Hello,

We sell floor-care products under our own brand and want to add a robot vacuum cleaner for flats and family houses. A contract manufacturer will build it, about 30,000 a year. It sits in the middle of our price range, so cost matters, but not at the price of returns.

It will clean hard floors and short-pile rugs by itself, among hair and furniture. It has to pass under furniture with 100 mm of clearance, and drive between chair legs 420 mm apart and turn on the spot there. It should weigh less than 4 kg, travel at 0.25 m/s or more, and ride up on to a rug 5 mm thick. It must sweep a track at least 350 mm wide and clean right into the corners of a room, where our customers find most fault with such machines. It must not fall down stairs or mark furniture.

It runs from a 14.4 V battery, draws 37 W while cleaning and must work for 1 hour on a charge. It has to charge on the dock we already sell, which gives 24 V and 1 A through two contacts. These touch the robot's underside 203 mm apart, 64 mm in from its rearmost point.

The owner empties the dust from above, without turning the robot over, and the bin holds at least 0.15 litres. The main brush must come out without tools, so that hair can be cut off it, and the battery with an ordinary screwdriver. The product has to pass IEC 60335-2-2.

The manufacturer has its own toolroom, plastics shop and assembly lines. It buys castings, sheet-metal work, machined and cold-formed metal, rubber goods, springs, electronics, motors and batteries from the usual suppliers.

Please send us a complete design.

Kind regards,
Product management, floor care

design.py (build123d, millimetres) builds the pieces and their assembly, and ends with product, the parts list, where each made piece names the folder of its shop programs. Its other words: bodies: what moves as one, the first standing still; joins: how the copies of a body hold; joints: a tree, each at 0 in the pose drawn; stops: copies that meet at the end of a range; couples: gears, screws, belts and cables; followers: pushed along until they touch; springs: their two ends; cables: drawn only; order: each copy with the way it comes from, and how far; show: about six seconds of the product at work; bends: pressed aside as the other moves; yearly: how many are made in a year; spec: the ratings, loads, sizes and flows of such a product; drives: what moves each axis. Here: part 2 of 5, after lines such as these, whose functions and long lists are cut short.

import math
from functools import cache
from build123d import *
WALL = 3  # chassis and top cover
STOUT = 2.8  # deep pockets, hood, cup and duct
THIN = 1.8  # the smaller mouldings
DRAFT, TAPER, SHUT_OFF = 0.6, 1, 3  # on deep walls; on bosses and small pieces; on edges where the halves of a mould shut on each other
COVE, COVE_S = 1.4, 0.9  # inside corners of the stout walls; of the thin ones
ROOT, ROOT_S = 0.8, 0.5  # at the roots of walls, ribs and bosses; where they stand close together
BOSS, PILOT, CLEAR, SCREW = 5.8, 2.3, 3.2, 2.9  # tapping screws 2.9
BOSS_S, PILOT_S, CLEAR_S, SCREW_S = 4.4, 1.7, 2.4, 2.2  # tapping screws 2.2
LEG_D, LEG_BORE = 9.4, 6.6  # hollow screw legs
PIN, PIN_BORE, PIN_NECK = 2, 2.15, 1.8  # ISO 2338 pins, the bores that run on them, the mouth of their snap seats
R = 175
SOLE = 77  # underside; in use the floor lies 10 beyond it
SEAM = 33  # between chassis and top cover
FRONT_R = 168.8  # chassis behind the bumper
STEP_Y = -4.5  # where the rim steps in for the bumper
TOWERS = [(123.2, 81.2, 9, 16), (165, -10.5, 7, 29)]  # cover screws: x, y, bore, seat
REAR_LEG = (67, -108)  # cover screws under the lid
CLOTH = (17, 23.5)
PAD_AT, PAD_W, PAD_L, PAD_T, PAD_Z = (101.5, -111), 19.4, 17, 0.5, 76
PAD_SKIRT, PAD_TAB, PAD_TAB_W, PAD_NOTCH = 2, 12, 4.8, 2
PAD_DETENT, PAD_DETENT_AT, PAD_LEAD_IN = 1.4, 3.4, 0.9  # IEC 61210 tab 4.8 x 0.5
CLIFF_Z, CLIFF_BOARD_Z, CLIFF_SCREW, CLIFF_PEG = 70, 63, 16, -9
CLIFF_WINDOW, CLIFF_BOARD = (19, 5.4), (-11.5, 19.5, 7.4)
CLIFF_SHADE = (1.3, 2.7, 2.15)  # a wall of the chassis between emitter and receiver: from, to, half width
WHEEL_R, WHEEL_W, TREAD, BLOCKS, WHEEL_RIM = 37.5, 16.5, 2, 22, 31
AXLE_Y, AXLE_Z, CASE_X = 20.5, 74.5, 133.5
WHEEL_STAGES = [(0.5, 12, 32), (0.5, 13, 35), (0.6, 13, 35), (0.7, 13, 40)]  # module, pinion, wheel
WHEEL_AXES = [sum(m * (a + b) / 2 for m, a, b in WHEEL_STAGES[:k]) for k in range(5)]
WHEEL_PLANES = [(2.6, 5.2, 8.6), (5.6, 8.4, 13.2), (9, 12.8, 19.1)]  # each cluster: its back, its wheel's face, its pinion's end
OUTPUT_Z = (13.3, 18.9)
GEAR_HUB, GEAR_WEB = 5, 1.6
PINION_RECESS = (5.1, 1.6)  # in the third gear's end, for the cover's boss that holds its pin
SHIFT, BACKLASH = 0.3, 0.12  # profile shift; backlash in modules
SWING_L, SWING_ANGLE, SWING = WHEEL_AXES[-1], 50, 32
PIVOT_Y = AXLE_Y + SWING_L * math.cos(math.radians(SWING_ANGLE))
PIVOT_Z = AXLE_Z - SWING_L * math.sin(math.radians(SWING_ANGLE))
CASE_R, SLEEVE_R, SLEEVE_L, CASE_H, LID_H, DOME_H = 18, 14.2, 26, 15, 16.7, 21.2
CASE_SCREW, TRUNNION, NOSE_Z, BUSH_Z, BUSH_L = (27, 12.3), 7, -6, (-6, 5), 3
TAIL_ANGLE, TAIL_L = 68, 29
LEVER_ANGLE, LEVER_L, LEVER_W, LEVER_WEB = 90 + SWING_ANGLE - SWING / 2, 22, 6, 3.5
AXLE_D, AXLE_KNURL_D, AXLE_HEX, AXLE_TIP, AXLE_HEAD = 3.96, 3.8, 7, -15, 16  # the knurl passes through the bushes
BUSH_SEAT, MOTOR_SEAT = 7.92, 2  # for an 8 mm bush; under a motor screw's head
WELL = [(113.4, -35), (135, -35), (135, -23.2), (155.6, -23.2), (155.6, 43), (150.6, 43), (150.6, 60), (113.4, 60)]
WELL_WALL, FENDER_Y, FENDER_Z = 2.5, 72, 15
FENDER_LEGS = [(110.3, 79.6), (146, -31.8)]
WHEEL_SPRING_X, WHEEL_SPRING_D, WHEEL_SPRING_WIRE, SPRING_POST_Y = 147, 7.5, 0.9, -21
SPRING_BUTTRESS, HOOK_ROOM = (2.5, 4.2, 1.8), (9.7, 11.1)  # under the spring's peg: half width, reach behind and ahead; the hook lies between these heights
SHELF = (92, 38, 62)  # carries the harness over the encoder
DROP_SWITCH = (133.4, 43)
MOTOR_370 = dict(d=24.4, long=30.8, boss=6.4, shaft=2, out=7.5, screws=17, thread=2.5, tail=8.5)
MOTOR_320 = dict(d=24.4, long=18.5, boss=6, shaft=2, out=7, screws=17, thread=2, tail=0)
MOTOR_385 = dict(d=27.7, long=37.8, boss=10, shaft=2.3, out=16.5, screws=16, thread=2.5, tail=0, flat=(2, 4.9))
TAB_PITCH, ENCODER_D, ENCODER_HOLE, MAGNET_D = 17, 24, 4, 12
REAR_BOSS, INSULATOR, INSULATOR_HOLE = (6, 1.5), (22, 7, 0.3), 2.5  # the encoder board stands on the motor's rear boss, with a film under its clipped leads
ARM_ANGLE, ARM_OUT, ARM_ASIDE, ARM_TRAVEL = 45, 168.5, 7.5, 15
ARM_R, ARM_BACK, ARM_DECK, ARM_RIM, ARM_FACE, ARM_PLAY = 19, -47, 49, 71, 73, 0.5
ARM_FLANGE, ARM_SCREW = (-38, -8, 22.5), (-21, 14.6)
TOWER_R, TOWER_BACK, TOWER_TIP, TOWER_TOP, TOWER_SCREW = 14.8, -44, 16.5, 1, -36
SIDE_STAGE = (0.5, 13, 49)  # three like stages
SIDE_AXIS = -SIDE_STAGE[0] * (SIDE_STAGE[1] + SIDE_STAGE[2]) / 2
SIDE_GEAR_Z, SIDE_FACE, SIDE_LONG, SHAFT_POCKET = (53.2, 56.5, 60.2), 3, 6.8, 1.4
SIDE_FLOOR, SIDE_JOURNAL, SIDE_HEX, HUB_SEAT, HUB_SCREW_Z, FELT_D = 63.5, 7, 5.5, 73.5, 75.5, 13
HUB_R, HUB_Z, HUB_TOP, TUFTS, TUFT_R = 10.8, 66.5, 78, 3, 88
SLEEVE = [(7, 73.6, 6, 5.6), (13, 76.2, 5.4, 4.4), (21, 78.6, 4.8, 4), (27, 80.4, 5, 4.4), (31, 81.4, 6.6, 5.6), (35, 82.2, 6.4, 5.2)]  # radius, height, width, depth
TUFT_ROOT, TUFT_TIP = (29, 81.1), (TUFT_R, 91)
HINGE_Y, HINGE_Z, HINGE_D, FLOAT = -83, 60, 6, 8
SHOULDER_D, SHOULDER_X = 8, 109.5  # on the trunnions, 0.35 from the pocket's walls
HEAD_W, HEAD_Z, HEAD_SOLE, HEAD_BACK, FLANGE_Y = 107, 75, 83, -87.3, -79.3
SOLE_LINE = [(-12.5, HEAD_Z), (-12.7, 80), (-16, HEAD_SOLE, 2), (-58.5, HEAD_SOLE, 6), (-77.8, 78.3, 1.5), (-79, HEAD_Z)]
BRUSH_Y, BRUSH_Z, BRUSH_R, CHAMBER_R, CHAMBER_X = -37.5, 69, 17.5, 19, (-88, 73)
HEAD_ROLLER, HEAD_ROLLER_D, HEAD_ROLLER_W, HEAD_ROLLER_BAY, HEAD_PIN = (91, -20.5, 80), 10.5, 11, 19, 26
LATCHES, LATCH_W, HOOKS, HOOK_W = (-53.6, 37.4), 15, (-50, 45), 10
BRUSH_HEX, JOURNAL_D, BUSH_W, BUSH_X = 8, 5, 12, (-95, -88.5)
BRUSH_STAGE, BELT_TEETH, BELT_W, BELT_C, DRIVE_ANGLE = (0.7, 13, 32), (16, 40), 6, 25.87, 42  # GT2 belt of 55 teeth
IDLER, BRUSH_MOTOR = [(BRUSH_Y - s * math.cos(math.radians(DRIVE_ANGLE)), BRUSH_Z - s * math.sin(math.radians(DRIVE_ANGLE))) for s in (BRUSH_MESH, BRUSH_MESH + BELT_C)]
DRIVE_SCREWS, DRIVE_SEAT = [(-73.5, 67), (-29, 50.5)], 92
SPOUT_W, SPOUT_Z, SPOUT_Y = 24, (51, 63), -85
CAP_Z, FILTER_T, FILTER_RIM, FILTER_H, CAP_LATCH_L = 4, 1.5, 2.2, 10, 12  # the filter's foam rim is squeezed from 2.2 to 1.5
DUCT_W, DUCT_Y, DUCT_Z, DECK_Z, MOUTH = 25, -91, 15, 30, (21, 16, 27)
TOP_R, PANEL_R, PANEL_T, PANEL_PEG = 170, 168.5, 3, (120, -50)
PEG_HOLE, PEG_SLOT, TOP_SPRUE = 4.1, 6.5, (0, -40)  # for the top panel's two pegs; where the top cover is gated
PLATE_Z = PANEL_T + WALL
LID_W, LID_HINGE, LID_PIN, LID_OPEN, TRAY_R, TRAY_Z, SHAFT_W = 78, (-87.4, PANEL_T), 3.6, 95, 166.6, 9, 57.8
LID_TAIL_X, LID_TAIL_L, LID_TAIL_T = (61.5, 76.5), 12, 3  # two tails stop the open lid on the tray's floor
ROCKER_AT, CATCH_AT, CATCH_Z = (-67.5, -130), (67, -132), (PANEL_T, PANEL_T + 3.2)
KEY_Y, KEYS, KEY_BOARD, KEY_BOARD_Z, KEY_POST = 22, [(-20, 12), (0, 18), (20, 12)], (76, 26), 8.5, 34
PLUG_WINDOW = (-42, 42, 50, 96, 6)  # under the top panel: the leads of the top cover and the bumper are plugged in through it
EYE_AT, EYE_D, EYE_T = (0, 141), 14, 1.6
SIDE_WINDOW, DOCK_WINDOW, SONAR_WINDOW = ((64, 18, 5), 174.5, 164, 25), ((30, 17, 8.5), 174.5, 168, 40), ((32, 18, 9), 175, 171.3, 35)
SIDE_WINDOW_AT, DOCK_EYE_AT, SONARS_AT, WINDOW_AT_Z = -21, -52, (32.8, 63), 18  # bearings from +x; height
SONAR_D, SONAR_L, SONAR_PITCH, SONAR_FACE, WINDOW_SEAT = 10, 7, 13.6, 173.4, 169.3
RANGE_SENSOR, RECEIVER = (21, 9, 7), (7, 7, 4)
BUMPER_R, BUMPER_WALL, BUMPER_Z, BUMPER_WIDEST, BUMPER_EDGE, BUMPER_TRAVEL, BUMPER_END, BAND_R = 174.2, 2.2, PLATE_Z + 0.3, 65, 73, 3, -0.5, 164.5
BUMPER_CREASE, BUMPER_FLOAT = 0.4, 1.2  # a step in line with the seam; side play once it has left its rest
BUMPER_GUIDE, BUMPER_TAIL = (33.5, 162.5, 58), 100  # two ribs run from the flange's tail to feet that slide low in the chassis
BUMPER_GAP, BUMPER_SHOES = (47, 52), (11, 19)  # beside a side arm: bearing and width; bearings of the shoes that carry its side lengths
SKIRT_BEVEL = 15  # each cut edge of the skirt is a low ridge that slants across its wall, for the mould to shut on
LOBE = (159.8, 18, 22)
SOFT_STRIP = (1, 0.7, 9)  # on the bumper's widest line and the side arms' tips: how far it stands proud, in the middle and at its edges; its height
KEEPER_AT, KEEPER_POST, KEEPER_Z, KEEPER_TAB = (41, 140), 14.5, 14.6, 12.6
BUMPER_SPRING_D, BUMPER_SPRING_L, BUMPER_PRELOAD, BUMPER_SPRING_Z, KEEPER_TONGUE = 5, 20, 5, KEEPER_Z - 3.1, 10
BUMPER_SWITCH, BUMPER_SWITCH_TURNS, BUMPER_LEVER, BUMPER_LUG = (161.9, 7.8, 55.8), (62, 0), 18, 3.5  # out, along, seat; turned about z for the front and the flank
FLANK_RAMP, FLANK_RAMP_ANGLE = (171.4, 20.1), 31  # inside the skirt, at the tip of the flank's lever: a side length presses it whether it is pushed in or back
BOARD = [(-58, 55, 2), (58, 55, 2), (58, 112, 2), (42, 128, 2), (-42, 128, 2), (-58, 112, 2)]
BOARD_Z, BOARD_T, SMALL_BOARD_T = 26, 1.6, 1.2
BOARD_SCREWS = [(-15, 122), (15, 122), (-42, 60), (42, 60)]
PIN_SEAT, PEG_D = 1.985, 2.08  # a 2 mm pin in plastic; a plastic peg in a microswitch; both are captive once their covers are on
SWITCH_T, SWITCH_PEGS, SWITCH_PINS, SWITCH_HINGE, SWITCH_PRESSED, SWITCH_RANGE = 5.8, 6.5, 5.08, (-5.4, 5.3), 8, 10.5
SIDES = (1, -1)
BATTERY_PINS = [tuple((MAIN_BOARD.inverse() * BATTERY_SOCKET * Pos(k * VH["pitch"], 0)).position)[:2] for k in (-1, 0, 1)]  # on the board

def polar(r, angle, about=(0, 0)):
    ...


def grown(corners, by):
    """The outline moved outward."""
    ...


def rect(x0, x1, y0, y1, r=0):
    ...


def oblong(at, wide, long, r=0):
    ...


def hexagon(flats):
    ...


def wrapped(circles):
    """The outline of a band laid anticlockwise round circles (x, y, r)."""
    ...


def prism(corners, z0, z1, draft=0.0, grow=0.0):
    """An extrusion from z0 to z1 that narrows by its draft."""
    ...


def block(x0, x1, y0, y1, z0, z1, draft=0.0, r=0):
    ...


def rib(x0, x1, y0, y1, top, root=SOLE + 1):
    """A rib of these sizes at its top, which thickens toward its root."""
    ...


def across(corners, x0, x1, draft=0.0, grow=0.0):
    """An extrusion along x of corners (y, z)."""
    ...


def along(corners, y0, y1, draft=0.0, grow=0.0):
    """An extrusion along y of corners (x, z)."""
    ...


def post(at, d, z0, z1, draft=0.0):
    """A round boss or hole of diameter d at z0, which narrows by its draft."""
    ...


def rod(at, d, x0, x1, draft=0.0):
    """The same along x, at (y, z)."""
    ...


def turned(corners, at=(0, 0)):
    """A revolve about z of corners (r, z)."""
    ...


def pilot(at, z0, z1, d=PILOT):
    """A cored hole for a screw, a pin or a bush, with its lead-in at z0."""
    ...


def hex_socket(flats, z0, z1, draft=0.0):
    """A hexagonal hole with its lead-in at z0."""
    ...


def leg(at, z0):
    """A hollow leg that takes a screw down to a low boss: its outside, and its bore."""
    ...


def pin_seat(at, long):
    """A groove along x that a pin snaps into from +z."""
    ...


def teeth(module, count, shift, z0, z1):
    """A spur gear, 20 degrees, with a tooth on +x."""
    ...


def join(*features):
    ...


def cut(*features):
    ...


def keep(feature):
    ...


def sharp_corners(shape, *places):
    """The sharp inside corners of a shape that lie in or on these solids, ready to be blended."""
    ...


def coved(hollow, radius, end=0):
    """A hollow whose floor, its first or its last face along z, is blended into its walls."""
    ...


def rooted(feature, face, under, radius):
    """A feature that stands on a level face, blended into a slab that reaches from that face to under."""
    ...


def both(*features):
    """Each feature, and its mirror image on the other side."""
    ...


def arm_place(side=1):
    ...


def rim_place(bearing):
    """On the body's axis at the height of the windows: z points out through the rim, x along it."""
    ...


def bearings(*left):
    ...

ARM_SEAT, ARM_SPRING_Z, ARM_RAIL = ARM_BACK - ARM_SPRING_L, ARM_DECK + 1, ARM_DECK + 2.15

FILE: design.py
def make_head_roller():
    with BuildPart() as wheel:
        join(*[post((0, 0), HEAD_ROLLER_D, 0, s * HEAD_ROLLER_W / 2, TAPER) for s in SIDES])
        cut(*[post((0, 0), HEAD_ROLLER_D - 2.8, s * HEAD_ROLLER_W / 2, s * 1, TAPER) for s in SIDES])
        join(*[post((0, 0), 5, 0, s * (HEAD_ROLLER_BAY / 2 - 0.3), TAPER) for s in SIDES])
        cut(*[post((0, 0), PIN + 0.8, s * HEAD_ROLLER_BAY / 2, s * 7, TAPER) for s in SIDES])
        Hole(PIN_BORE / 2)
    return wheel.part


# ======== pads and sensors of the underside ========
def make_charging_pad():
    """A plate with four skirts folded toward -z; the front one runs on as the terminal tab."""
    def folded(span, wide):
        outer = prism(rect(-span / 2, span / 2, -20, 0, 2 * PAD_T), -wide / 2, wide / 2)
        return (outer - prism(rect(-span / 2, span / 2, -20, 0, 2 * PAD_T), -wide, wide, 0, -PAD_T)) & block(-span, span, -PAD_SKIRT, 1, -wide, wide)
    with BuildPart() as pad:
        join(Plane.XZ.location * folded(PAD_W, PAD_L - 2 * PAD_NOTCH), Plane.YZ.location * folded(PAD_L, PAD_W - 2 * PAD_NOTCH))
        half = PAD_TAB_W / 2
        blade = [(half, -PAD_SKIRT), (half, PAD_LEAD_IN - PAD_TAB), (half - PAD_LEAD_IN, -PAD_TAB)]
        join(along(blade + [(-x, z) for x, z in blade[::-1]], PAD_L / 2 - PAD_T, PAD_L / 2))
        cut(Plane.XZ.location * post((0, PAD_DETENT_AT - PAD_TAB), PAD_DETENT, 0, -PAD_L))
    return pad.part


def make_cliff_lens():
    long, wide = CLIFF_WINDOW
    seat = CLIFF_Z - 1.5
    with BuildPart() as lens:
        join(prism(oblong((0, 0), long + 3.6, CLIFF_BOARD[2], 2), CLIFF_BOARD_Z, seat, DRAFT), prism(oblong((0, 0), long, wide, wide / 2), seat, CLIFF_Z, 1, -0.1))
        cut(prism(oblong((1, 0), long - 4, wide - 0.4, 1), CLIFF_BOARD_Z - 1, seat - 1.1, DRAFT), prism(oblong((0.5, 0), long - 6, wide - 2.6, 1), seat - 2, CLIFF_Z - 1.2, DRAFT))
        x0, x1, half = CLIFF_SHADE
        cut(block(x0 - 0.15, x1 + 0.15, -half - 0.15, half + 0.15, seat - 2, CLIFF_Z + 1), block(x0 - 0.15, x1 + 0.15, -wide, wide, seat, CLIFF_Z + 1))
        join(post((CLIFF_PEG, 0), 1.9, CLIFF_BOARD_Z, CLIFF_BOARD_Z - 1.8))
    return lens.part


def make_cliff_board():
    with BuildPart() as board:
        join(prism(rect(*CLIFF_BOARD[:2], -CLIFF_BOARD[2] / 2, CLIFF_BOARD[2] / 2, 2.5), 0, SMALL_BOARD_T))
        cut(post((CLIFF_SCREW, 0), CLEAR_S, -1, 3), post((CLIFF_PEG, 0), 2, -1, 3))
    return board.part


def make_speaker_cloth():
    with BuildPart() as cloth:
        with BuildSketch():
            RectangleRounded(CLOTH[0] - 0.4, CLOTH[1] - 0.4, 1)
        extrude(amount=1)
    return cloth.part


# ======== top cover, panel, lid, keys ========
LID_FRONT = LID_HINGE[0] + LID_HINGE[1]
TOP_WAY = rect(TOWER_BACK - ARM_TRAVEL - 0.8, 55, -TOWER_R - 0.6, TOWER_R + 0.6, TOWER_R + 0.6)
VISOR_WAY = rect(TOP_WAY[0][0] - ARM_TRAVEL, 55, TOP_WAY[0][1], TOP_WAY[2][1], TOP_WAY[0][2])
KEYPAD = oblong((0, 0), 2 * KEY_POST - 8, KEY_BOARD[1] - 1, 3)


@cache
def top_hull(inset):
    """The top cover's outside, moved inward by inset."""
    lean = (R - TOP_R) / (SEAM - PANEL_T)
    return turned([(0, PANEL_T + inset), (TOP_R - inset + lean * inset, PANEL_T + inset, 1.5), (R - inset + lean * inset, SEAM + inset), (0, SEAM + inset)])


def top_step():
    """In front only the plate is left, for the bumper to slide under."""
    return block(-2 * R, 2 * R, STEP_Y - 0.5, 2 * R, PLATE_Z, SEAM + 1, -DRAFT)


def tray(inset, lean=DRAFT):
    """The hollow under the lid, moved into its wall by inset."""
    return block(-LID_W - 0.4 - inset, LID_W + 0.4 + inset, -2 * R, LID_FRONT + 0.4 + inset, -1, TRAY_Z + inset, lean) & post((0, 0), 2 * (TRAY_R + 2 * inset), TRAY_Z + 9, -2, -DRAFT)


def window_seat(size, mouth, throat, flare):
    return prism(oblong((0, 0), *size), mouth, throat, flare)


def top_slots():
    """For the side arms' towers, each with a notch for its motor's leads."""
    return both(arm_place() * prism(TOP_WAY, -1, ARM_DECK, -DRAFT, -0.1), arm_place() * block(TOP_WAY[0][0] - 4, TOP_WAY[0][0] + 8, 2.5, 11, 11, ARM_DECK, -DRAFT))


def lid_pins(d, long):
    return both(rod(LID_HINGE, d, LID_W - 10, LID_W + long))


def tail_ways(z0, z1):
    """The room that the lid's tails swing in; the open lid's tails lie on its rear edge."""
    lean = math.radians(LID_OPEN)
    stop = LID_HINGE[0] - LID_TAIL_T / math.sin(lean) + (TRAY_Z + STOUT - PANEL_T) / math.tan(lean) - 0.01
    return both(block(LID_TAIL_X[0] - 0.4, LID_TAIL_X[1] + 0.4, stop, LID_HINGE[0] + LID_TAIL_L + 0.9, z0, z1))


TOP_WINDOWS = [(SIDE_WINDOW, b) for b in bearings(SIDE_WINDOW_AT)] + [(DOCK_WINDOW, b) for b in bearings(DOCK_EYE_AT)]
KEEPER_POSTS = [(s * KEEPER_AT[0] + t * KEEPER_POST, KEEPER_AT[1]) for s in SIDES for t in SIDES]


def make_top_cover():
    root = PANEL_T + 1
    posts = [(at, KEEPER_Z) for at in KEEPER_POSTS] + [((s * x, y), seat - THIN) for x, y, _, seat in TOWERS for s in SIDES]
    with BuildPart() as top:
        join(top_hull(0))
        cut(top_hull(WALL), top_step())
        # the side arms' slots, each with a rib that keeps its spring in
        join(*both((arm_place() * prism(TOP_WAY, ARM_DECK - 0.2, root, -DRAFT, 1.9)) & post((0, 0), 2 * FRONT_R - 1, SOLE, root, -DRAFT), arm_place() * rib(ARM_SEAT + 0.4, TOP_WAY[0][0] - 0.8, -0.6, 0.6, ARM_SPRING_Z - 3.3, root)))
        cut(*top_slots(), *both(arm_place() * block(ARM_SEAT, ARM_BACK, -3.5, 3.5, ARM_SPRING_Z - 3.3, ARM_DECK, -TAPER)))
        cut(*both(arm_place() * prism(TOP_WAY, PANEL_T + 0.6, PANEL_T - 0.1, -45, -0.2)), prism(rect(*PLUG_WINDOW), 0, PLATE_Z + 1))
        fillet(sharp_corners(top.part, *both(arm_place() * block(ARM_SEAT, TOP_WAY[1][0], -TOWER_R - 4, TOWER_R + 4, PANEL_T, PLATE_Z))), ROOT)
        # the tray under the lid, and the cup's shaft
        tray_wall = rooted(tray(STOUT) & block(-R, R, -R, R, root, SEAM), PLATE_Z, root, COVE)
        shaft_wall = rooted(rib(SHAFT_W + 0.3, SHAFT_W + 2.1, -R, DUCT_Y - 3, SEAM - 1, TRAY_Z + 1), TRAY_Z + STOUT, TRAY_Z + 1, ROOT)
        join(*[wall & top_hull(1) for wall in (tray_wall, *both(shaft_wall))], *both(leg(REAR_LEG, TRAY_Z + 1)[0]))
        cut(coved(tray(0), ROOT, -1), block(-SHAFT_W, SHAFT_W, -R, DUCT_Y + 0.5, TRAY_Z - 1, TRAY_Z + STOUT + 1) & post((0, 0), 2 * TRAY_R, 0, SEAM), *both(leg(REAR_LEG, TRAY_Z)[1]), *lid_pins(LID_PIN + 0.2, 5.3), *tail_ways(0, SEAM))
        cut(prism(rect(-16, 16, -R - 5, -TRAY_R + 2), PANEL_T + 2, PANEL_T - 1, -30), prism(oblong(ROCKER_AT, 12.75, 18.94), TRAY_Z - 1, TRAY_Z + 3))  # finger notch; rocker's cut-out
        join(post(CATCH_AT, 9, TRAY_Z + 1, CATCH_Z[1], 1))
        cut(post(CATCH_AT, 6.06, PANEL_T, CATCH_Z[1] + 3))
        # posts and ribs
        join(*[post(at, BOSS, z, root, -DRAFT) for at, z in posts], *both(post((KEY_POST, KEY_Y), BOSS, KEY_BOARD_Z, root, -DRAFT)))
        join(*[rib(-80, 80, y - 0.8, y + 0.8, PLATE_Z + 4, root) for y in (-60, -20)], *both(rib(59.2, 60.8, LID_FRONT + 2, 34, PLATE_Z + 4, root)))
        join(*both(rib(WHEEL_SPRING_X - 3, WHEEL_SPRING_X + 3, SPRING_POST_Y - 3.9, SPRING_POST_Y - 2.3, HOOK_ROOM[0], root)))  # keep the wheel springs' hooks at the roots of their pegs
        cut(*[pilot(at, z, max(z - 9, PLATE_Z - 0.5)) for at, z in posts], *both(pilot((KEY_POST, KEY_Y), KEY_BOARD_Z, 0, PILOT_S)), post(EYE_AT, EYE_D + 0.1, 0, TRAY_Z), Pos(0, KEY_Y) * prism(KEYPAD, 0, TRAY_Z, 0, 0.2))
        # a hole places the top panel, and a slot keeps it from turning however the two mouldings have shrunk
        cut(post(PANEL_PEG, PEG_HOLE, 0, TRAY_Z), prism(oblong((-PANEL_PEG[0], PANEL_PEG[1]), PEG_SLOT, PEG_HOLE, PEG_HOLE / 2), 0, TRAY_Z))
        cut(*[rim_place(b) * window_seat(*size) for size, b in TOP_WINDOWS])
    return top.part


def face_disc():
    return turned([(0, 0), (PANEL_R - 0.2, 0, 2), (PANEL_R, PANEL_T), (0, PANEL_T)])


def make_top_panel():
    with BuildPart() as panel:
        join(face_disc(), *both(post(PANEL_PEG, 4, PANEL_T, PLATE_Z - 0.5, 1)))
        cut(block(-LID_W - 0.4, LID_W + 0.4, -R, LID_FRONT + 0.4, -1, TRAY_Z), *lid_pins(LID_PIN + 0.2, 5.3), *both(arm_place() * prism(VISOR_WAY, -1, TRAY_Z)))
        cut(post(EYE_AT, EYE_D + 0.1, -1, TRAY_Z), *[post((x, KEY_Y), d + 0.5, -1, TRAY_Z) for x, d in KEYS], *tail_ways(PANEL_T - 0.3, TRAY_Z))
        cut(post(TOP_SPRUE, 9, PANEL_T, PANEL_T - 0.7, 30))  # clears the scar of the top cover's sprue
    return panel.part


def make_lid():
    with BuildPart() as lid:
        join(face_disc())
        keep(across([(-R, -0.01), (LID_FRONT, -0.01, PANEL_T), (LID_FRONT, TRAY_Z), (-R, TRAY_Z)], -LID_W, LID_W))
        join(*lid_pins(LID_PIN, 5), post(CATCH_AT, 9, PANEL_T, CATCH_Z[0] + 3, 1), *both(block(29, 31, -150, -100, PANEL_T, CAP_Z - 0.1)))  # the ribs hold the cup down
        join(*both(block(*LID_TAIL_X, LID_HINGE[0] - 8, LID_HINGE[0] + LID_TAIL_L, PANEL_T, PANEL_T + LID_TAIL_T, TAPER)))
        cut(post(CATCH_AT, 6.06, CATCH_Z[0], TRAY_Z))
    return lid.part


def make_keypad():
    with BuildPart() as pad:
        join(prism(KEYPAD, PANEL_T, KEY_BOARD_Z))
        cut(prism(KEYPAD, PANEL_T + 1, KEY_BOARD_Z + 1, 0, -1.5))
        join(*[turned([(0, 0.3), (d / 2, 0.3, 0.8), (d / 2, PANEL_T + 0.5), (2, PANEL_T + 0.5), (2, KEY_BOARD_Z - 3.4), (0, KEY_BOARD_Z - 3.4)], (x, 0)) for x, d in KEYS])
    return pad.part


def make_key_board():
    with BuildPart() as board:
        join(prism(oblong((0, 0), *KEY_BOARD, 2), 0, BOARD_T))
        cut(*[post((s * KEY_POST, 0), CLEAR_S, -1, 3) for s in SIDES])
    return board.part


def make_top_eye():
    r, foot = EYE_D / 2, PLATE_Z + 1.2
    with BuildPart() as eye:
        join(turned([(0, 0.2), (r - 0.1, 0.2), (r, PLATE_Z), (r + 1.5, PLATE_Z), (r + 1.5, foot), (r - 1.4, foot), (r - 1.5, EYE_T), (0, EYE_T)]))
    return eye.part


def on_rim(inset):
    """The top cover's hull as a window sees it, z pointing out."""
    return rim_place(0).inverse() * top_hull(inset)


def window(size, sensor_face):
    """A pane that lies flush in the rim, with a flat seat behind it for its sensor."""
    with BuildPart() as pane:
        join(window_seat(*size) & (on_rim(0) - on_rim(2)), prism(oblong((0, 0), *sensor_face, 0.5), WINDOW_SEAT, R, -DRAFT) & on_rim(0.6))
    return pane.part


def make_side_window():
    return window(SIDE_WINDOW, RANGE_SENSOR[:2])


def make_dock_window():
    return window(DOCK_WINDOW, RECEIVER[:2])


# ======== bumper ========
FLANGE_Z = BUMPER_Z + 2.1


def skirt_gap(bearing, y0, y1, way):
    """A gap in the skirt: what lies outside the ridges of its two edges (way 1), or inside them (way -1)."""
    ridges = Rot(0, 0, bearing) * Pos(math.sqrt(R * R - y1 * y1) + 0.05, 0, BUMPER_WIDEST) * Rot(0, SHUT_OFF, 0)
    reach, flare = polar(14, SKIRT_BEVEL)
    return ridges * prism([(0, y0), (0, y1), (way * reach, y1 + flare), (way * reach, y0 - flare)], -SOLE, SOLE)


def arm_gaps(way):
    bearing, wide = BUMPER_GAP
    return both(skirt_gap(bearing, -wide / 2, wide / 2, way))


def bumper_ends(way):
    return both(skirt_gap(0, -R / 2, BUMPER_END, way))


@cache
def make_bumper():
    kx, ky = KEEPER_AT
    inner, crease = R - BUMPER_WALL, (BUMPER_R + R) / 2
    gx, gy, foot = BUMPER_GUIDE
    loop = rect(ARM_SEAT - 0.5, 55, TOP_WAY[0][1], TOP_WAY[2][1], TOWER_R)
    with BuildPart() as bumper:
        join(turned([(0, BUMPER_Z), (BUMPER_R - BUMPER_CREASE, BUMPER_Z, 3.5), (crease - BUMPER_CREASE, SEAM), (crease, SEAM + BUMPER_CREASE), (R, BUMPER_WIDEST), (R - 0.3, BUMPER_EDGE, 1.5), (inner + 0.2, BUMPER_EDGE), (inner, BUMPER_WIDEST), (BUMPER_R - BUMPER_WALL, FLANGE_Z, 1.5), (0, FLANGE_Z)]))
        lobe = turned([(0, BUMPER_WIDEST - 2.1), (LOBE[2] - 3, BUMPER_WIDEST - 2.1, 6), (LOBE[2], BUMPER_WIDEST - 0.5), (LOBE[2], BUMPER_WIDEST + 0.5), (LOBE[2] - 3, BUMPER_WIDEST + 2.1, 6), (0, BUMPER_WIDEST + 2.1)], LOBE)
        join(*both(lobe - post((0, 0), 2 * R - BUMPER_WALL, 0, SOLE)))
        keep(block(-2 * R, 2 * R, BUMPER_END - 2, 2 * R, 0, SOLE))
        # the flange is a band that loops behind each side arm and so ties the three lengths together
        cut(post((0, 0), 2 * BAND_R, 1, SEAM).cut(*both(arm_place() * (Pos(0, 5) * prism(loop, 0, SEAM + 1, 0, 20))), block(-kx - 40, kx + 40, BUMPER_TAIL, R, 0, SEAM + 1, 0, 3)))
        cut(*both(arm_place() * (Pos(0, 0.5) * prism(loop, 0, FLANGE_Z + 1, 0, 4.7))), prism(oblong((0, EYE_AT[1] - 5), EYE_D + 6, EYE_D + 22, 8), 0, SEAM))
        cut(*bumper_ends(1), *bumper_ends(-1), *arm_gaps(1), *[gap & block(-R, R, 0, R, FLANGE_Z, SOLE) for gap in arm_gaps(-1)])
        # its slots centre it at rest and widen, so that it can yaw when it is struck on one side
        cut(*[prism(wrapped([(x, y, BOSS / 2 + 0.09), (x, y + BUMPER_TRAVEL + 0.09 - BUMPER_FLOAT, BOSS / 2 + BUMPER_FLOAT)]), 0, SEAM) for x, y in KEEPER_POSTS])
        guide = rib(gx - 0.65, gx + 0.65, BUMPER_TAIL + 2, R, foot, FLANGE_Z - 0.5) - block(0, R, 0, gy - 0.4, KEEPER_Z - 0.5, SOLE, -DRAFT)
        ribs = both(guide & post((0, 0), 2 * inner + 0.4, 0, SOLE), rib(kx - 11, kx + 11, ky + KEEPER_TAB, ky + KEEPER_TAB + THIN, KEEPER_Z - 0.5, FLANGE_Z - 1))
        join(*ribs)
        fillet(sharp_corners(bumper.part, *ribs), ROOT_S)
        toe, crest = polar(-2, 90 + FLANK_RAMP_ANGLE, FLANK_RAMP), polar(BUMPER_TRAVEL + 0.5, 90 + FLANK_RAMP_ANGLE, FLANK_RAMP)
        ramp = prism([toe, (toe[0], crest[1] + 0.9), (crest[0], crest[1] + 0.9), crest], BUMPER_SWITCH[2] - 1, FLANGE_Z - 0.5, -DRAFT)
        join(*both(ramp & post((0, 0), 2 * inner + 0.4, 0, SOLE)))
        cut(*[rim_place(b) * window_seat(*SONAR_WINDOW) for b in bearings(*SONARS_AT)])
    return bumper.part


def soft_band(r, at=(0, 0)):
    """A disc whose edge is the outside of the soft strip, over a bumper or a lobe of this radius."""
    proud, edge, high = SOFT_STRIP
    low, top = BUMPER_WIDEST - high / 2, BUMPER_WIDEST + high / 2
    return turned([(0, low), (r + edge, low), (r + proud, BUMPER_WIDEST), (r + edge, top), (0, top)], at)


def plain_skirt():
    """The skirt's outside between its crease and its edge, as a solid, with a hair's breadth for the front strip."""
    crease, gap = SEAM + BUMPER_CREASE, 0.02
    return turned([(0, crease), ((BUMPER_R + R) / 2 + gap, crease), (R + gap, BUMPER_WIDEST), (R - 0.3 + gap, BUMPER_EDGE), (0, BUMPER_EDGE)])


def bumper_strip(x0, y0, y1, under):
    """The soft strip on the length of the skirt that lies beyond x0 and between y0 and y1, moulded over what is under it."""
    bearing, wide = BUMPER_GAP
    with BuildPart() as strip:
        join(soft_band(R), soft_band(LOBE[2], LOBE))
        keep(block(x0, 2 * R, y0, y1, 0, SOLE))
        cut(post((0, 0), 2 * R - BUMPER_WALL, 0, SOLE), *both(Rot(0, 0, bearing) * block(R / 2, 2 * R, -wide / 2 - 1.5, wide / 2 + 1.5, 0, SOLE)))
        cut(under)
    return strip.part


def make_front_bumper_strip():
    return bumper_strip(-R, 130, 2 * R, plain_skirt())


def make_left_bumper_strip():
    return bumper_strip(0, 3, 125, make_bumper())


def make_right_bumper_strip():
    with BuildPart() as strip:
        join(make_left_bumper_strip())
        mirror(about=Plane.YZ, mode=Mode.REPLACE)
    return strip.part


def keeper_window():
    """Over the spring's tongue, for the mould."""
    back = KEEPER_TAB - BUMPER_SPRING_L
    return block(-2.3, 2.3, back, back + KEEPER_TONGUE + 0.4, BUMPER_SPRING_Z, KEEPER_Z + 2 * THIN, -SHUT_OFF)


def make_bumper_keeper():
    foot, back = FLANGE_Z + 0.2, KEEPER_TAB - BUMPER_SPRING_L
    with BuildPart() as keeper:
        join(block(-KEEPER_POST - 6, KEEPER_POST + 6, -9, 9, KEEPER_Z, KEEPER_Z + THIN, 0, 2))
        join(*[rib(x - 0.55, x + 0.55, -8.5, 8.5, foot, KEEPER_Z + 1) for x in (-3.4, 3.4, -KEEPER_POST - 5, KEEPER_POST + 5)])
        join(rib(-3.4, 3.4, -8.8, back, foot, KEEPER_Z + 1))
        cut(keeper_window())
        join(block(-1.9, 1.9, back - 1, back + KEEPER_TONGUE, BUMPER_SPRING_Z - 0.7, BUMPER_SPRING_Z + 0.7, 0, 0.8))  # carries the spring while the keeper is slid home against it
        cut(*[post((s * KEEPER_POST, 0), CLEAR, 0, 20) for s in SIDES])
    return keeper.part


def make_sonar_holder():
    with BuildPart() as holder:
        join(window_seat(*SONAR_WINDOW) & post((0, 0), R, 0, SONAR_FACE))
        extrude(holder.faces().sort_by(Axis.Z)[0], 3)
        with GridLocations(SONAR_PITCH, 0, 2, 1):
            Hole(SONAR_D / 2 - 0.12, 2 * R)
    return holder.part


def make_main_board():
    with BuildPart() as board:
        join(prism(BOARD, 0, BOARD_T))
        cut(*[post(at, CLEAR_S, -1, 3) for at in BOARD_SCREWS], *[post(at, 1.7, -1, 3) for at in BATTERY_PINS])
    return board.part

# ======== drive wheels: z outward from the motor's face, x along the gear train ========
CASE = wrapped([(0, 0, SLEEVE_R + 0.2), (SWING_L, 0, CASE_R)])
DOME = wrapped([(WHEEL_AXES[3], 0, 7.8), (SWING_L, 0, CASE_R)])
CASE_SCREWS = [(CASE_SCREW[0], s * CASE_SCREW[1]) for s in SIDES]
CASE_BOSS_Z = CASE_H - 1.6
TAIL = [(8, -10), (TAIL_L, -4, 2.5), (TAIL_L, 4, 2.5), (8, 10)]


def tail(inset=0.0):
    return Pos(SWING_L, 0) * Rot(0, 0, TAIL_ANGLE) * prism(TAIL, CASE_H - 2.5 + inset, inset, DRAFT, -inset)


def make_left_gear_case():
    axle, lever = (SWING_L, 0), Rot(0, 0, LEVER_ANGLE)
    with BuildPart() as case:
        join(prism(CASE, CASE_H, 0, DRAFT), post((0, 0), 2 * SLEEVE_R, 0, -SLEEVE_L, DRAFT), post(axle, 12, 0, NOSE_Z, 1), tail())
        join(lever * block(10, LEVER_L - 2, -LEVER_WEB / 2, LEVER_WEB / 2, CASE_H, 1, DRAFT))  # works the drop switch
        join(lever * prism([(10, -LEVER_W / 2), (LEVER_L + 3, -LEVER_W / 2, 2.9), (LEVER_L + 3, LEVER_W / 2, 2.9), (10, LEVER_W / 2)], CASE_H - 3, CASE_H))  # takes the spring
        cut(coved(prism(CASE, CASE_H + 1, THIN, DRAFT, -THIN), COVE_S), coved(post((0, 0), MOTOR_370["d"] + 0.1, 0, -SLEEVE_L - 1, -DRAFT), COVE_S, -1))
        cut(tail(THIN) - prism(CASE, CASE_H, 0, -TAPER))
        fillet(sharp_corners(case.part, tail(THIN) & block(0, R, 0, R, 0, CASE_H - 3)), ROOT)
        bosses = [post((x, 0), 4.6, 1, planes[0] - 0.2, DRAFT) for x, planes in zip(WHEEL_AXES[1:], WHEEL_PLANES)]
        join(post(axle, 12, 1, BUSH_Z[1] + BUSH_L, TAPER), *bosses)
        fillet(sharp_corners(case.part, post(axle, 13, NOSE_Z, CASE_H), *bosses[1:]), COVE_S)
        join(*[post(at, BOSS_S + 0.3, CASE_BOSS_Z, 1, -TAPER) for at in CASE_SCREWS], *[post((0, s * MOTOR_370["screws"] / 2), 5.6, 1, MOTOR_SEAT) for s in SIDES])
        cut(post(axle, 5.4, CASE_H, NOSE_Z, TAPER), pilot(axle, BUSH_Z[0], BUSH_Z[0] + BUSH_L, BUSH_SEAT), pilot(axle, BUSH_Z[1] + BUSH_L, BUSH_Z[1], BUSH_SEAT))
        cut(*[pilot((x, 0), planes[0] - 0.2, z, PIN_SEAT) for x, planes, z in zip(WHEEL_AXES[1:], WHEEL_PLANES, GEAR_PIN_Z)], *[pilot(at, CASE_BOSS_Z, 7.5, PILOT_S) for at in CASE_SCREWS])
        cut(post((0, 0), MOTOR_370["boss"] + 0.1, -1, 3), *[post((0, s * MOTOR_370["screws"] / 2), 2.8, -1, 3) for s in SIDES], lever * post((LEVER_L, 0), 2.2, 0, CASE_H + 1))
    return case.part


GEAR_PINS = (14, 14, 16)
GEAR_PIN_Z = (0, 1.6, 4.2)  # the first pin stands on the motor's face; the cover holds the other end of each


def make_right_gear_case():
    with BuildPart() as case:
        join(make_left_gear_case())
        mirror(about=Plane.XZ, mode=Mode.REPLACE)
    return case.part


def make_gear_cover():
    within_lip = prism(CASE, CASE_H - 2, DOME_H, TAPER, -THIN - 1.1)
    with BuildPart() as cover:
        join(prism(DOME, CASE_H, DOME_H, TAPER))
        chamfer(cover.faces().sort_by(Axis.Z)[-1].edges(), 0.8)
        join(prism(CASE, CASE_H, LID_H, TAPER), post((0, 0), TRUNNION, LID_H - 1, LID_H + 4.2, TAPER))
        join(prism(CASE, CASE_H, CASE_H - 1.4, 0, -THIN - 0.15) - within_lip, *[post(at, 6.6, CASE_H, CASE_BOSS_Z) & prism(CASE, 0, DOME_H, 0, -THIN - 0.15) for at in CASE_SCREWS])
        cut(coved(prism(DOME, CASE_H - 2, DOME_H - THIN, TAPER, -THIN) & within_lip, ROOT_S, -1))
        bosses = [post((x, 0), 4.6, CASE_H + 0.5, planes[2] + 0.2, TAPER) for x, planes in zip(WHEEL_AXES[1:3], WHEEL_PLANES)]
        join(*bosses)
        fillet(sharp_corners(cover.part, *bosses), ROOT)
        mouths = (WHEEL_PLANES[0][2] + 0.2, WHEEL_PLANES[1][2] + 0.2, WHEEL_PLANES[2][2] - PINION_RECESS[1] + 0.2)
        join(post((WHEEL_AXES[3], 0), PINION_RECESS[0] - 0.5, DOME_H - THIN, mouths[2], TAPER))
        cut(*[pilot((x, 0), mouth, z + long + 0.1, PIN + 0.1) for x, mouth, z, long in zip(WHEEL_AXES[1:], mouths, GEAR_PIN_Z, GEAR_PINS)], post((0, 0), TRUNNION - 3.6, LID_H + 5, LID_H, TAPER))
        cut(*[post(at, 4.4, LID_H + 1, CASE_H) + post(at, CLEAR_S, 0, LID_H) for at in CASE_SCREWS])
    return cover.part


def cluster(wheel, pinion, face, long):
    """A wheel and a pinion in one, each as (module, teeth); the wheel's back lies on z = 0."""
    with BuildPart() as gear:
        join(teeth(*wheel, -SHIFT, 0, face), teeth(*pinion, SHIFT, face, long))
        rim = wheel[0] * (wheel[1] - 8)
        cut(post((0, 0), rim, 0, face - GEAR_WEB, 1) - post((0, 0), GEAR_HUB, -1, face))
        cut(*[pilot((0, 0), end, long / 2, PIN_BORE) for end in (0, long)])
    return gear.part


def wheel_cluster(k):
    back, face, end = WHEEL_PLANES[k]
    return cluster(WHEEL_STAGES[k][::2], WHEEL_STAGES[k + 1][:2], face - back, end - back)


def make_first_gear():
    return wheel_cluster(0)


def make_second_gear():
    return wheel_cluster(1)


def make_third_gear():
    long = WHEEL_PLANES[2][2] - WHEEL_PLANES[2][0]
    floor = long - PINION_RECESS[1]
    with BuildPart() as gear:
        join(wheel_cluster(2))
        cut(post((0, 0), PINION_RECESS[0], long, floor, TAPER), pilot((0, 0), floor, long / 2, PIN_BORE))
    return gear.part


def make_output_gear():
    z0, z1 = OUTPUT_Z
    with BuildPart() as gear:
        join(teeth(*WHEEL_STAGES[3][::2], -SHIFT, z0, z1))
        cut(post((0, 0), 22, z1, z0 + 2, 1))
        join(post((0, 0), 12.4, z0 + 1, z1, 1), post((0, 0), 7.6, z0 + 1, BUSH_Z[1] + BUSH_L + 0.2, 1))
        cut(hex_socket(AXLE_HEX + 0.1, z1, AXLE_HEAD), pilot((0, 0), AXLE_HEAD, 0, AXLE_D + 0.1))
    return gear.part


PINION_L, PINION_BORE = 3.7, 2.02


def pinion(module, count):
    with BuildPart() as gear:
        join(teeth(module, count, SHIFT, 0, PINION_L))
        Hole(PINION_BORE / 2)
    return gear.part


def make_wheel_pinion():
    return pinion(*WHEEL_STAGES[0][:2])


AXLE_TOP, AXLE_STEP = AXLE_HEAD + 3, NOSE_Z - 0.3


def make_wheel_axle():
    with BuildPart() as axle:
        join(post((0, 0), AXLE_D, AXLE_STEP, AXLE_HEAD), post((0, 0), AXLE_KNURL_D, AXLE_TIP, AXLE_STEP))
        chamfer(axle.edges().sort_by(Axis.Z)[0], 0.4)
        with BuildSketch(Plane.XY.offset(AXLE_HEAD)):
            RegularPolygon(AXLE_HEX / 2, 6, major_radius=False)
        extrude(amount=AXLE_TOP - AXLE_HEAD)
    return axle.part


WHEEL_Z = (-1 - WHEEL_W, -1)


def make_wheel_hub():
    z0, z1 = WHEEL_Z
    with BuildPart() as hub:
        join(turned([(0, z0), (WHEEL_RIM + 2, z0), (WHEEL_RIM + 2, z0 + 1.6), (WHEEL_RIM, z0 + 1.6), (WHEEL_RIM - 0.2, z1), (WHEEL_RIM - 1.7, z1), (WHEEL_RIM - 1.9, z0 + THIN, COVE_S), (0, z0 + THIN)]))
        join(post((0, 0), 8.4, z0 + 1, NOSE_Z - 0.3, TAPER), post((0, 0), 17.4, z0 + 1, z1, TAPER) - post((0, 0), 13.6, z0, 0, -TAPER))  # the ring is a labyrinth against hair
        fillet(sharp_corners(hub.part, post((0, 0), WHEEL_RIM, z0, z1)), COVE_S)
        join(*[Rot(0, 0, 60 * k) * rib(7.8, WHEEL_RIM - 1.2, -0.5, 0.5, z1 - 5, z0 + 1) for k in range(6)])
        cut(pilot((0, 0), AXLE_STEP, AXLE_TIP - 0.5, AXLE_KNURL_D - 0.08))
    return hub.part


def make_tyre():
    z0, z1 = WHEEL_Z
    middle, pitch = (z0 + z1) / 2, 360 / BLOCKS
    lug = [polar(WHEEL_R - TREAD - 1, -0.31 * pitch), polar(WHEEL_R, -0.27 * pitch), polar(WHEEL_R, 0.27 * pitch), polar(WHEEL_R - TREAD - 1, 0.31 * pitch)]
    with BuildPart() as tyre:
        join(turned([(WHEEL_RIM + 2, z0), (WHEEL_R - TREAD, z0), (WHEEL_R - TREAD, z1), (WHEEL_RIM - 0.2, z1), (WHEEL_RIM, z0 + 1.6), (WHEEL_RIM + 2, z0 + 1.6)]))
        join(*[Rot(0, 0, (k + row / 2) * pitch) * prism(lug, middle, end, 1) for k in range(BLOCKS) for row, end in enumerate(WHEEL_Z)])
    return tyre.part


def make_encoder_board():
    with BuildPart() as board:
        with BuildSketch():
            Circle(ENCODER_D / 2)
            Circle(ENCODER_HOLE / 2, mode=Mode.SUBTRACT)
            with GridLocations(TAB_PITCH, 0, 2, 1):
                Circle(1.1, mode=Mode.SUBTRACT)
        extrude(amount=SMALL_BOARD_T)
    return board.part


def make_encoder_insulator():
    outer, bore, thick = INSULATOR
    with BuildPart() as film:  # self-adhesive
        with BuildSketch():
            Circle(outer / 2)
            Circle(bore / 2, mode=Mode.SUBTRACT)
            with GridLocations(TAB_PITCH, 0, 2, 1):
                Circle(INSULATOR_HOLE / 2, mode=Mode.SUBTRACT)
        extrude(amount=thick)
    return film.part


FENDER = grown([(x, FENDER_Y - 0.5 if y > PIVOT_Y else y, r) for (x, y), r in zip(WELL, (1, 1, 3.2, 1, 1, 3.2, 1.5, 1.5))], 0.45)
RIDE = polar(SWING_L, 180 - SWING_ANGLE + SWING, (PIVOT_Y, PIVOT_Z))  # the axle, with the robot on the floor


def fender_hull(inset):
    """The wheel housing's outside, moved inward by inset; a whole wall further in it is the hollow, whose corners are round."""
    wheel = block(FENDER[0][0] - THIN + inset, FENDER[1][0] + THIN - inset - 0.3, -R, R, PIVOT_Z, 0, DRAFT)
    arch = rod(RIDE, 2 * (WHEEL_R + 2.2 + THIN - inset), 100, 160) & wheel & block(100, 160, -R, R, 0, FENDER_Z + 3)
    box = prism(FENDER, PIVOT_Z + inset, FENDER_Z + inset, DRAFT, THIN - inset)
    if inset == THIN:
        box, arch = coved(box, COVE_S), arch.fillet(COVE_S, arch.edges().group_by(Axis.Z)[0])
    return box + arch


def swing_saddles():
    return [rod((PIVOT_Y, PIVOT_Z), 2 * SLEEVE_R - 0.1, WELL[0][0] - 5, WELL[0][0] + 1), rod((PIVOT_Y, PIVOT_Z), TRUNNION + 0.25, WELL[5][0] - 1, WELL[5][0] + 4.3)]


def harness_shelf():
    return block(SHELF[0], WELL[0][0] - 1, *SHELF[1:], FENDER_Z, FENDER_Z + THIN)


def under_shelf():
    return block(SHELF[0], WELL[0][0] - 1.8, *SHELF[1:], FENDER_Z + THIN, PIVOT_Z + 1, -SHUT_OFF)


def make_left_wheel_housing():
    lean, ear = math.radians(SWING / 2), PIVOT_Z - 3.2
    slot = (PIVOT_Z - FENDER_Z) * math.tan(lean) + LEVER_W / 2 / math.cos(lean) + 0.02
    with BuildPart() as housing:
        join(fender_hull(0))
        join(*[prism(oblong((x, y), LEG_D + 1, LEG_D + 1, 3), ear, PIVOT_Z) for x, y in FENDER_LEGS], *[leg(at, PIVOT_Z)[0] for at in FENDER_LEGS])
        join(block(111.5, 116, FENDER_Y, FENDER_LEGS[0][1], ear, PIVOT_Z), block(136, 152, FENDER_LEGS[1][1], -24, ear, PIVOT_Z))
        join(post((WHEEL_SPRING_X, SPRING_POST_Y), 4, FENDER_Z + 1, PLATE_Z + 0.5, DRAFT), *[post((DROP_SWITCH[0] + s * SWITCH_PEGS / 2, DROP_SWITCH[1]), PEG_D, FENDER_Z + 1, FENDER_Z - 4) for s in SIDES])
        half, behind, ahead = SPRING_BUTTRESS
        join(block(WHEEL_SPRING_X - half, WHEEL_SPRING_X + half, SPRING_POST_Y - behind, SPRING_POST_Y + ahead, FENDER_Z + 1, HOOK_ROOM[1], DRAFT, 1.5))
        join(harness_shelf(), under_shelf() & block(FENDER[0][0] - THIN - 0.3, R, 0, R, FENDER_Z + THIN, PIVOT_Z - 0.1, DRAFT))
        cut(fender_hull(THIN), *[leg(at, ear)[1] for at in FENDER_LEGS])
        riding = across(wrapped([(PIVOT_Y, PIVOT_Z, SLEEVE_R + 0.2), (*RIDE, CASE_R)]), CASE_X, R, 0, 0.03)
        join(rib(CASE_X + 8, FENDER[3][0] + 0.8, RIDE[0] + 3.2, RIDE[0] + 4.8, PIVOT_Z, FENDER_Z + 1) - riding)  # the body's weight lies on the gear case here
        cut(*swing_saddles())
        cut(block(CASE_X + 0.3, CASE_X + CASE_H + 0.8, PIVOT_Y - slot, PIVOT_Y + slot, FENDER_Z - 1, FENDER_Z + 3))  # its ends stop the lever
    return housing.part


def make_right_wheel_housing():
    with BuildPart() as housing:
        join(make_left_wheel_housing())
        mirror(about=Plane.YZ, mode=Mode.REPLACE)
    return housing.part


# ======== side arms: the origin on the brush's axis, x outward ========
ARM = rect(ARM_BACK, ARM_R, -ARM_R, ARM_R, ARM_R)
TOWER = rect(TOWER_BACK, TOWER_TIP, -TOWER_R, TOWER_R, TOWER_R)
ARM_SCREWS = [(ARM_SCREW[0], s * ARM_SCREW[1]) for s in SIDES]
ARM_BOSS_Z = ARM_RIM - 1.6


def make_arm_housing():
    floor = ARM_DECK + 2
    with BuildPart() as housing:
        join(prism(ARM, ARM_DECK, ARM_RIM, DRAFT))
        chamfer(housing.faces().sort_by(Axis.Z)[-1].edges(), 0.5)
        join(block(*ARM_FLANGE[:2], -ARM_FLANGE[2], ARM_FLANGE[2], ARM_DECK, floor), block(ARM_BACK - 9, ARM_BACK + 1, -2, 2, ARM_DECK, floor, 0, 1))  # guide flanges and the spring's tongue
        join(prism(TOWER, ARM_DECK, ARM_DECK - 1.5, 0, -THIN - 0.15) & block(4, 30, -20, 20, 0, SOLE) - prism(TOWER, 0, SOLE, 0, -THIN - 1.4))  # locates the tower
        cut(coved(prism(ARM, floor, ARM_RIM + 1, -DRAFT, -2.1), COVE_S))
        join(post((0, 0), 4.8, floor - 1, SIDE_GEAR_Z[0] - 0.2), *[prism(oblong((x, math.copysign(ARM_R - 3.9, y)), BOSS_S, 5.6, 1.6), ARM_BOSS_Z, floor - 1, -DRAFT) for x, y in ARM_SCREWS])
        cut(pilot((0, 0), SIDE_GEAR_Z[0] - 0.2, ARM_DECK + 1, PIN_SEAT), post((TOWER_SCREW, 0), CLEAR_S, ARM_DECK - 1, floor + 1), *[pilot(at, ARM_BOSS_Z, ARM_BOSS_Z - 6, PILOT_S) for at in ARM_SCREWS])
        cut(post((SIDE_AXIS, 0), MOTOR_320["boss"] + 0.1, ARM_DECK - 1, floor + 1), *[post((SIDE_AXIS, s * MOTOR_320["screws"] / 2), 2.2, ARM_DECK - 1, floor + 1) for s in SIDES])
    return housing.part


@cache
def make_arm_strip():
    """It ends where it would be wider than the arm, which it follows into its way."""
    proud, _, high = SOFT_STRIP
    foot = ARM_DECK + 0.5
    with BuildPart() as strip:
        join(prism(ARM, foot, foot + high, DRAFT, proud) & block(6.5, 2 * ARM_R, -2 * ARM_R, 2 * ARM_R, ARM_DECK, ARM_RIM))
        cut(prism(ARM, ARM_DECK, ARM_RIM, DRAFT))
    return strip.part


def tower_notches():
    """For the motor's leads."""
    return [block(TOWER_BACK - 1, TOWER_BACK + 7, s * 3.5, s * 9.5, ARM_DECK + 1, 13, DRAFT) for s in SIDES]


def under_visor():
    """Behind the tower and below its roof."""
    root, end = TOWER_BACK + 13, TOWER_BACK - 3 * ARM_TRAVEL
    room = along([(root, PANEL_T), (end, PANEL_T - (root - end) * math.tan(math.radians(DRAFT))), (end, ARM_DECK + 1), (root, ARM_DECK + 1)], -2 * TOWER_R, 2 * TOWER_R)
    return room - prism(rect(TOWER_BACK, TOWER_TIP, -TOWER_R - 0.5, TOWER_R + 0.5, TOWER_R + 0.5), ARM_DECK + 2, 0, DRAFT)


def make_arm_tower():
    """Its roof runs on as a visor, which shuts the slot in the top face and slides on the top cover, so that the arm cannot cock."""
    with BuildPart() as tower:
        join(prism(rect(TOWER_BACK - ARM_TRAVEL, TOWER_TIP, -TOWER_R, TOWER_R, TOWER_R), ARM_DECK, TOWER_TOP, DRAFT))
        fillet(tower.faces().sort_by(Axis.Z)[0].edges(), 1)
        cut(under_visor())
        cut(coved(prism(TOWER, ARM_DECK + 1, TOWER_TOP + THIN, DRAFT, -THIN), COVE_S))
        join(post((TOWER_SCREW, 0), BOSS_S - 0.2, ARM_DECK, TOWER_TOP + 1, -0.5))
        cut(pilot((TOWER_SCREW, 0), ARM_DECK, ARM_DECK - 9, PILOT_S), *tower_notches())
    return tower.part


ARM_CREASE = -5


def make_arm_cover():
    front, step = block(ARM_CREASE - THIN, 30, -30, 30, ARM_RIM, 60, TAPER), block(ARM_CREASE, 30, -30, 30, SOLE, 60, TAPER)
    floor = SIDE_FLOOR + THIN
    with BuildPart() as cover:
        join(prism(ARM, ARM_RIM, ARM_FACE, 10, -0.4), post((0, 0), 33.4, ARM_RIM, SIDE_FLOOR, TAPER) & front, post((0, 0), 28.6, ARM_RIM, SIDE_FLOOR, TAPER))
        cut(step & block(-30, 30, -30, 30, ARM_RIM - 1.5, SOLE))
        join(*[post(at, 7, ARM_RIM, ARM_BOSS_Z, 1) & prism(ARM, 0, SOLE, 0, -2.1) for at in ARM_SCREWS], post((SIDE_AXIS, 0), 5, ARM_RIM, SIDE_FLOOR, TAPER))
        cut(post((0, 0), 24.6, floor, SOLE, -1), post((0, 0), 29.4, floor, SOLE, -TAPER) & step)
        join(post((0, 0), SIDE_JOURNAL + 3.4, floor - 1, HUB_Z + 1.5, TAPER))
        cut(post((0, 0), SIDE_JOURNAL + 0.2, SIDE_FLOOR, SOLE, -TAPER), post((0, 0), SIDE_JOURNAL + 1, SIDE_FLOOR, SIDE_FLOOR + 1, 40), pilot((SIDE_AXIS, 0), SIDE_FLOOR, ARM_RIM, PIN_SEAT))
        cut(*[post(at, 4.7, SOLE, ARM_RIM) + post(at, CLEAR_S, 60, SOLE) for at in ARM_SCREWS])
    return cover.part


def make_side_pinion():
    return pinion(*SIDE_STAGE[:2])


def make_side_gear():
    return cluster(SIDE_STAGE[::2], SIDE_STAGE[:2], SIDE_FACE, SIDE_LONG)


def make_brush_shaft():
    z = SIDE_GEAR_Z[2]
    with BuildPart() as shaft:
        join(teeth(*SIDE_STAGE[::2], -SHIFT, z, SIDE_FLOOR - 0.2), post((0, 0), SIDE_JOURNAL, z + 1, HUB_Z + 2.5), prism(hexagon(SIDE_HEX), HUB_Z + 2, HUB_SEAT))
        cut(post((0, 0), 20.5, z, z + SHAFT_POCKET, 1) - post((0, 0), 6, z - 1, SOLE), pilot((0, 0), z, z + 4.1, PIN_BORE), pilot((0, 0), HUB_SEAT, z + 5.3))
    return shaft.part


def make_felt_washer():
    with BuildPart() as washer:
        with BuildSketch():
            Circle(FELT_D / 2)
            Circle(SIDE_JOURNAL / 2, mode=Mode.SUBTRACT)
        extrude(amount=1)
    return washer.part


def hub_dome(inset):
    return turned([(0, HUB_Z - inset), (HUB_R - inset, HUB_Z - inset), (HUB_R - 0.3 - inset, HUB_TOP - 3.5 - inset / 2, 5 - inset), (4.5, HUB_TOP - inset, 4), (0, HUB_TOP - inset)])


def sleeve_ways():
    return each_tuft(block(5.7, 20, -2.5, 2.5, HUB_Z + 4, SOLE + 2, -SHUT_OFF))


@cache
def make_brush_hub():
    with BuildPart() as hub:
        join(hub_dome(0))
        cut(hub_dome(1.5))
        join(post((0, 0), 9.4, HUB_Z + 2.5, HUB_TOP - 1, -1))
        cut(prism(hexagon(SIDE_HEX + 0.15), HUB_Z, HUB_SEAT), post((0, 0), 6.4, HUB_SCREW_Z, SOLE + 2, -1), post((0, 0), CLEAR, HUB_Z, HUB_TOP))
        cut(*sleeve_ways())
    return hub.part


def tuft_line():
    (r0, z0), (r1, z1) = TUFT_ROOT, TUFT_TIP
    return Plane((r0, 0, z0), x_dir=(0, 1, 0), z_dir=(r1 - r0, 0, z1 - z0)), math.dist(TUFT_ROOT, TUFT_TIP)


@cache
def make_tuft():
    plane, long = tuft_line()
    with BuildPart() as tuft:
        for reach, wide, deep in ((0, 3, 2.6), (long, 6.4, 3)):
            with BuildSketch(plane.offset(reach)):
                Ellipse(wide / 2, deep / 2)
        loft(ruled=True)
    return tuft.part


def sleeve_arm():
    with BuildPart() as arm:
        for r, z, wide, deep in SLEEVE:
            with BuildSketch(Plane.YZ.offset(r)):
                with Locations((0, z)):
                    Ellipse(wide / 2, deep / 2)
        loft()
    return arm.part


def sleeve_ring():
    """Ties the sleeves together inside the hub."""
    return hub_dome(0.1) & block(-20, 20, -20, 20, HUB_Z + 3, SOLE + 2) - post((0, 0), 8.4, 0, SOLE + 2)


def each_tuft(feature):
    return [Rot(0, 0, 360 * k / TUFTS) * feature for k in range(TUFTS)]


def make_brush_sleeves():
    with BuildPart() as sleeves:
        join(sleeve_ring(), *each_tuft(sleeve_arm()))
        cut(make_brush_hub(), *each_tuft(make_tuft()))
    return sleeves.part


# ======== brush head ========
BRUSH, HEAD_FRONT = (BRUSH_Y, BRUSH_Z), BRUSH_Y + CHAMBER_R + THIN
HEAD_RIBS = (-84, -36, 62)  # tie the chamber to the rear flange
MOTOR_SCREWS = [polar(s * MOTOR_385["screws"] / 2, DRIVE_ANGLE + 90, BRUSH_MOTOR) for s in SIDES]
DRIVE = wrapped([(*BRUSH, 14.4), (*DRIVE_SCREWS[0], 5.5), (HINGE_Y, HINGE_Z, 4.2), (*BRUSH_MOTOR, 14), (*DRIVE_SCREWS[1], 5.5)])


def sole(inset, x0, x1, line=SOLE_LINE, draft=0.0, foot=0.0):
    """What lies under the head's sole between x0 and x1, moved inward by inset; its foot reaches into the wall that carries it."""
    low = HEAD_Z - 2 * inset - foot
    return across([(line[0][0], low), *line[1:-1], (line[-1][0], low)], x0, x1, draft, -inset)


def trough(half, x0, x1, grow=0.0):
    """A channel round the brush's axis, open toward +z."""
    return across([(BRUSH_Y - half - 0.3, HEAD_Z + 8), (BRUSH_Y - half, BRUSH_Z - half, half - 0.2), (BRUSH_Y + half, BRUSH_Z - half, half - 0.2), (BRUSH_Y + half + 0.3, HEAD_Z + 8)], x0 - 3, x1 + 3, 0, grow) & block(x0 - grow, x1 + grow, -R, R, HEAD_Z + 1, 30, DRAFT)


def bush_way(x0, x1, grow=0.0):
    return prism(rect(x0, x1, BRUSH_Y - BUSH_W / 2 - 0.1, BRUSH_Y + BUSH_W / 2 + 0.1), BRUSH_Z - BUSH_W / 2 - grow, HEAD_Z + 1, -DRAFT, grow)


def spout(grow, y0, y1, draft):
    return along(rect(-SPOUT_W, SPOUT_W, *SPOUT_Z, 3), y0, y1, draft, grow)


def roller_bay(side):
    x, y, z = HEAD_ROLLER
    return prism(oblong((side * x, y), HEAD_ROLLER_BAY - 0.5, HEAD_ROLLER_D + 1.2), HEAD_Z - 1.5, HEAD_SOLE + 1, -SHUT_OFF) + pin_seat((side * x, y, z), HEAD_PIN)


def roller_pad(side, x0, x1):
    return across(rect(HEAD_ROLLER[1] - 2.8, HEAD_ROLLER[1] + 2.8, HEAD_ROLLER[2] - 2.5, HEAD_SOLE - 1), side * x0, side * x1, DRAFT)


def trunnion(side):
    """The head's pivot and the shoulder that keeps it in its saddle."""
    return [rod((HINGE_Y, HINGE_Z), d, side * (HEAD_W - 1), side * end, DRAFT) for d, end in ((HINGE_D, HEAD_W + 5.5), (SHOULDER_D, SHOULDER_X))]


def trunnion_core(side):
    return rod((HINGE_Y, HINGE_Z), HINGE_D - 3.4, side * (HEAD_W + 6), side * (HEAD_W - 0.4), DRAFT)


def stop_rib(x):
    """The bounds of a nose that ends the head's float, and of the rib under it."""
    return block(x - 2.3, x + 2.3, -40, 0, HEAD_Z, 45, SHUT_OFF)


def hook_notches():
    return [block(x - HOOK_W / 2 - 0.3, x + HOOK_W / 2 + 0.3, HEAD_FRONT - 3, HEAD_FRONT + 0.3, HEAD_Z - 5, HEAD_Z + 1, -DRAFT) for x in HOOKS]
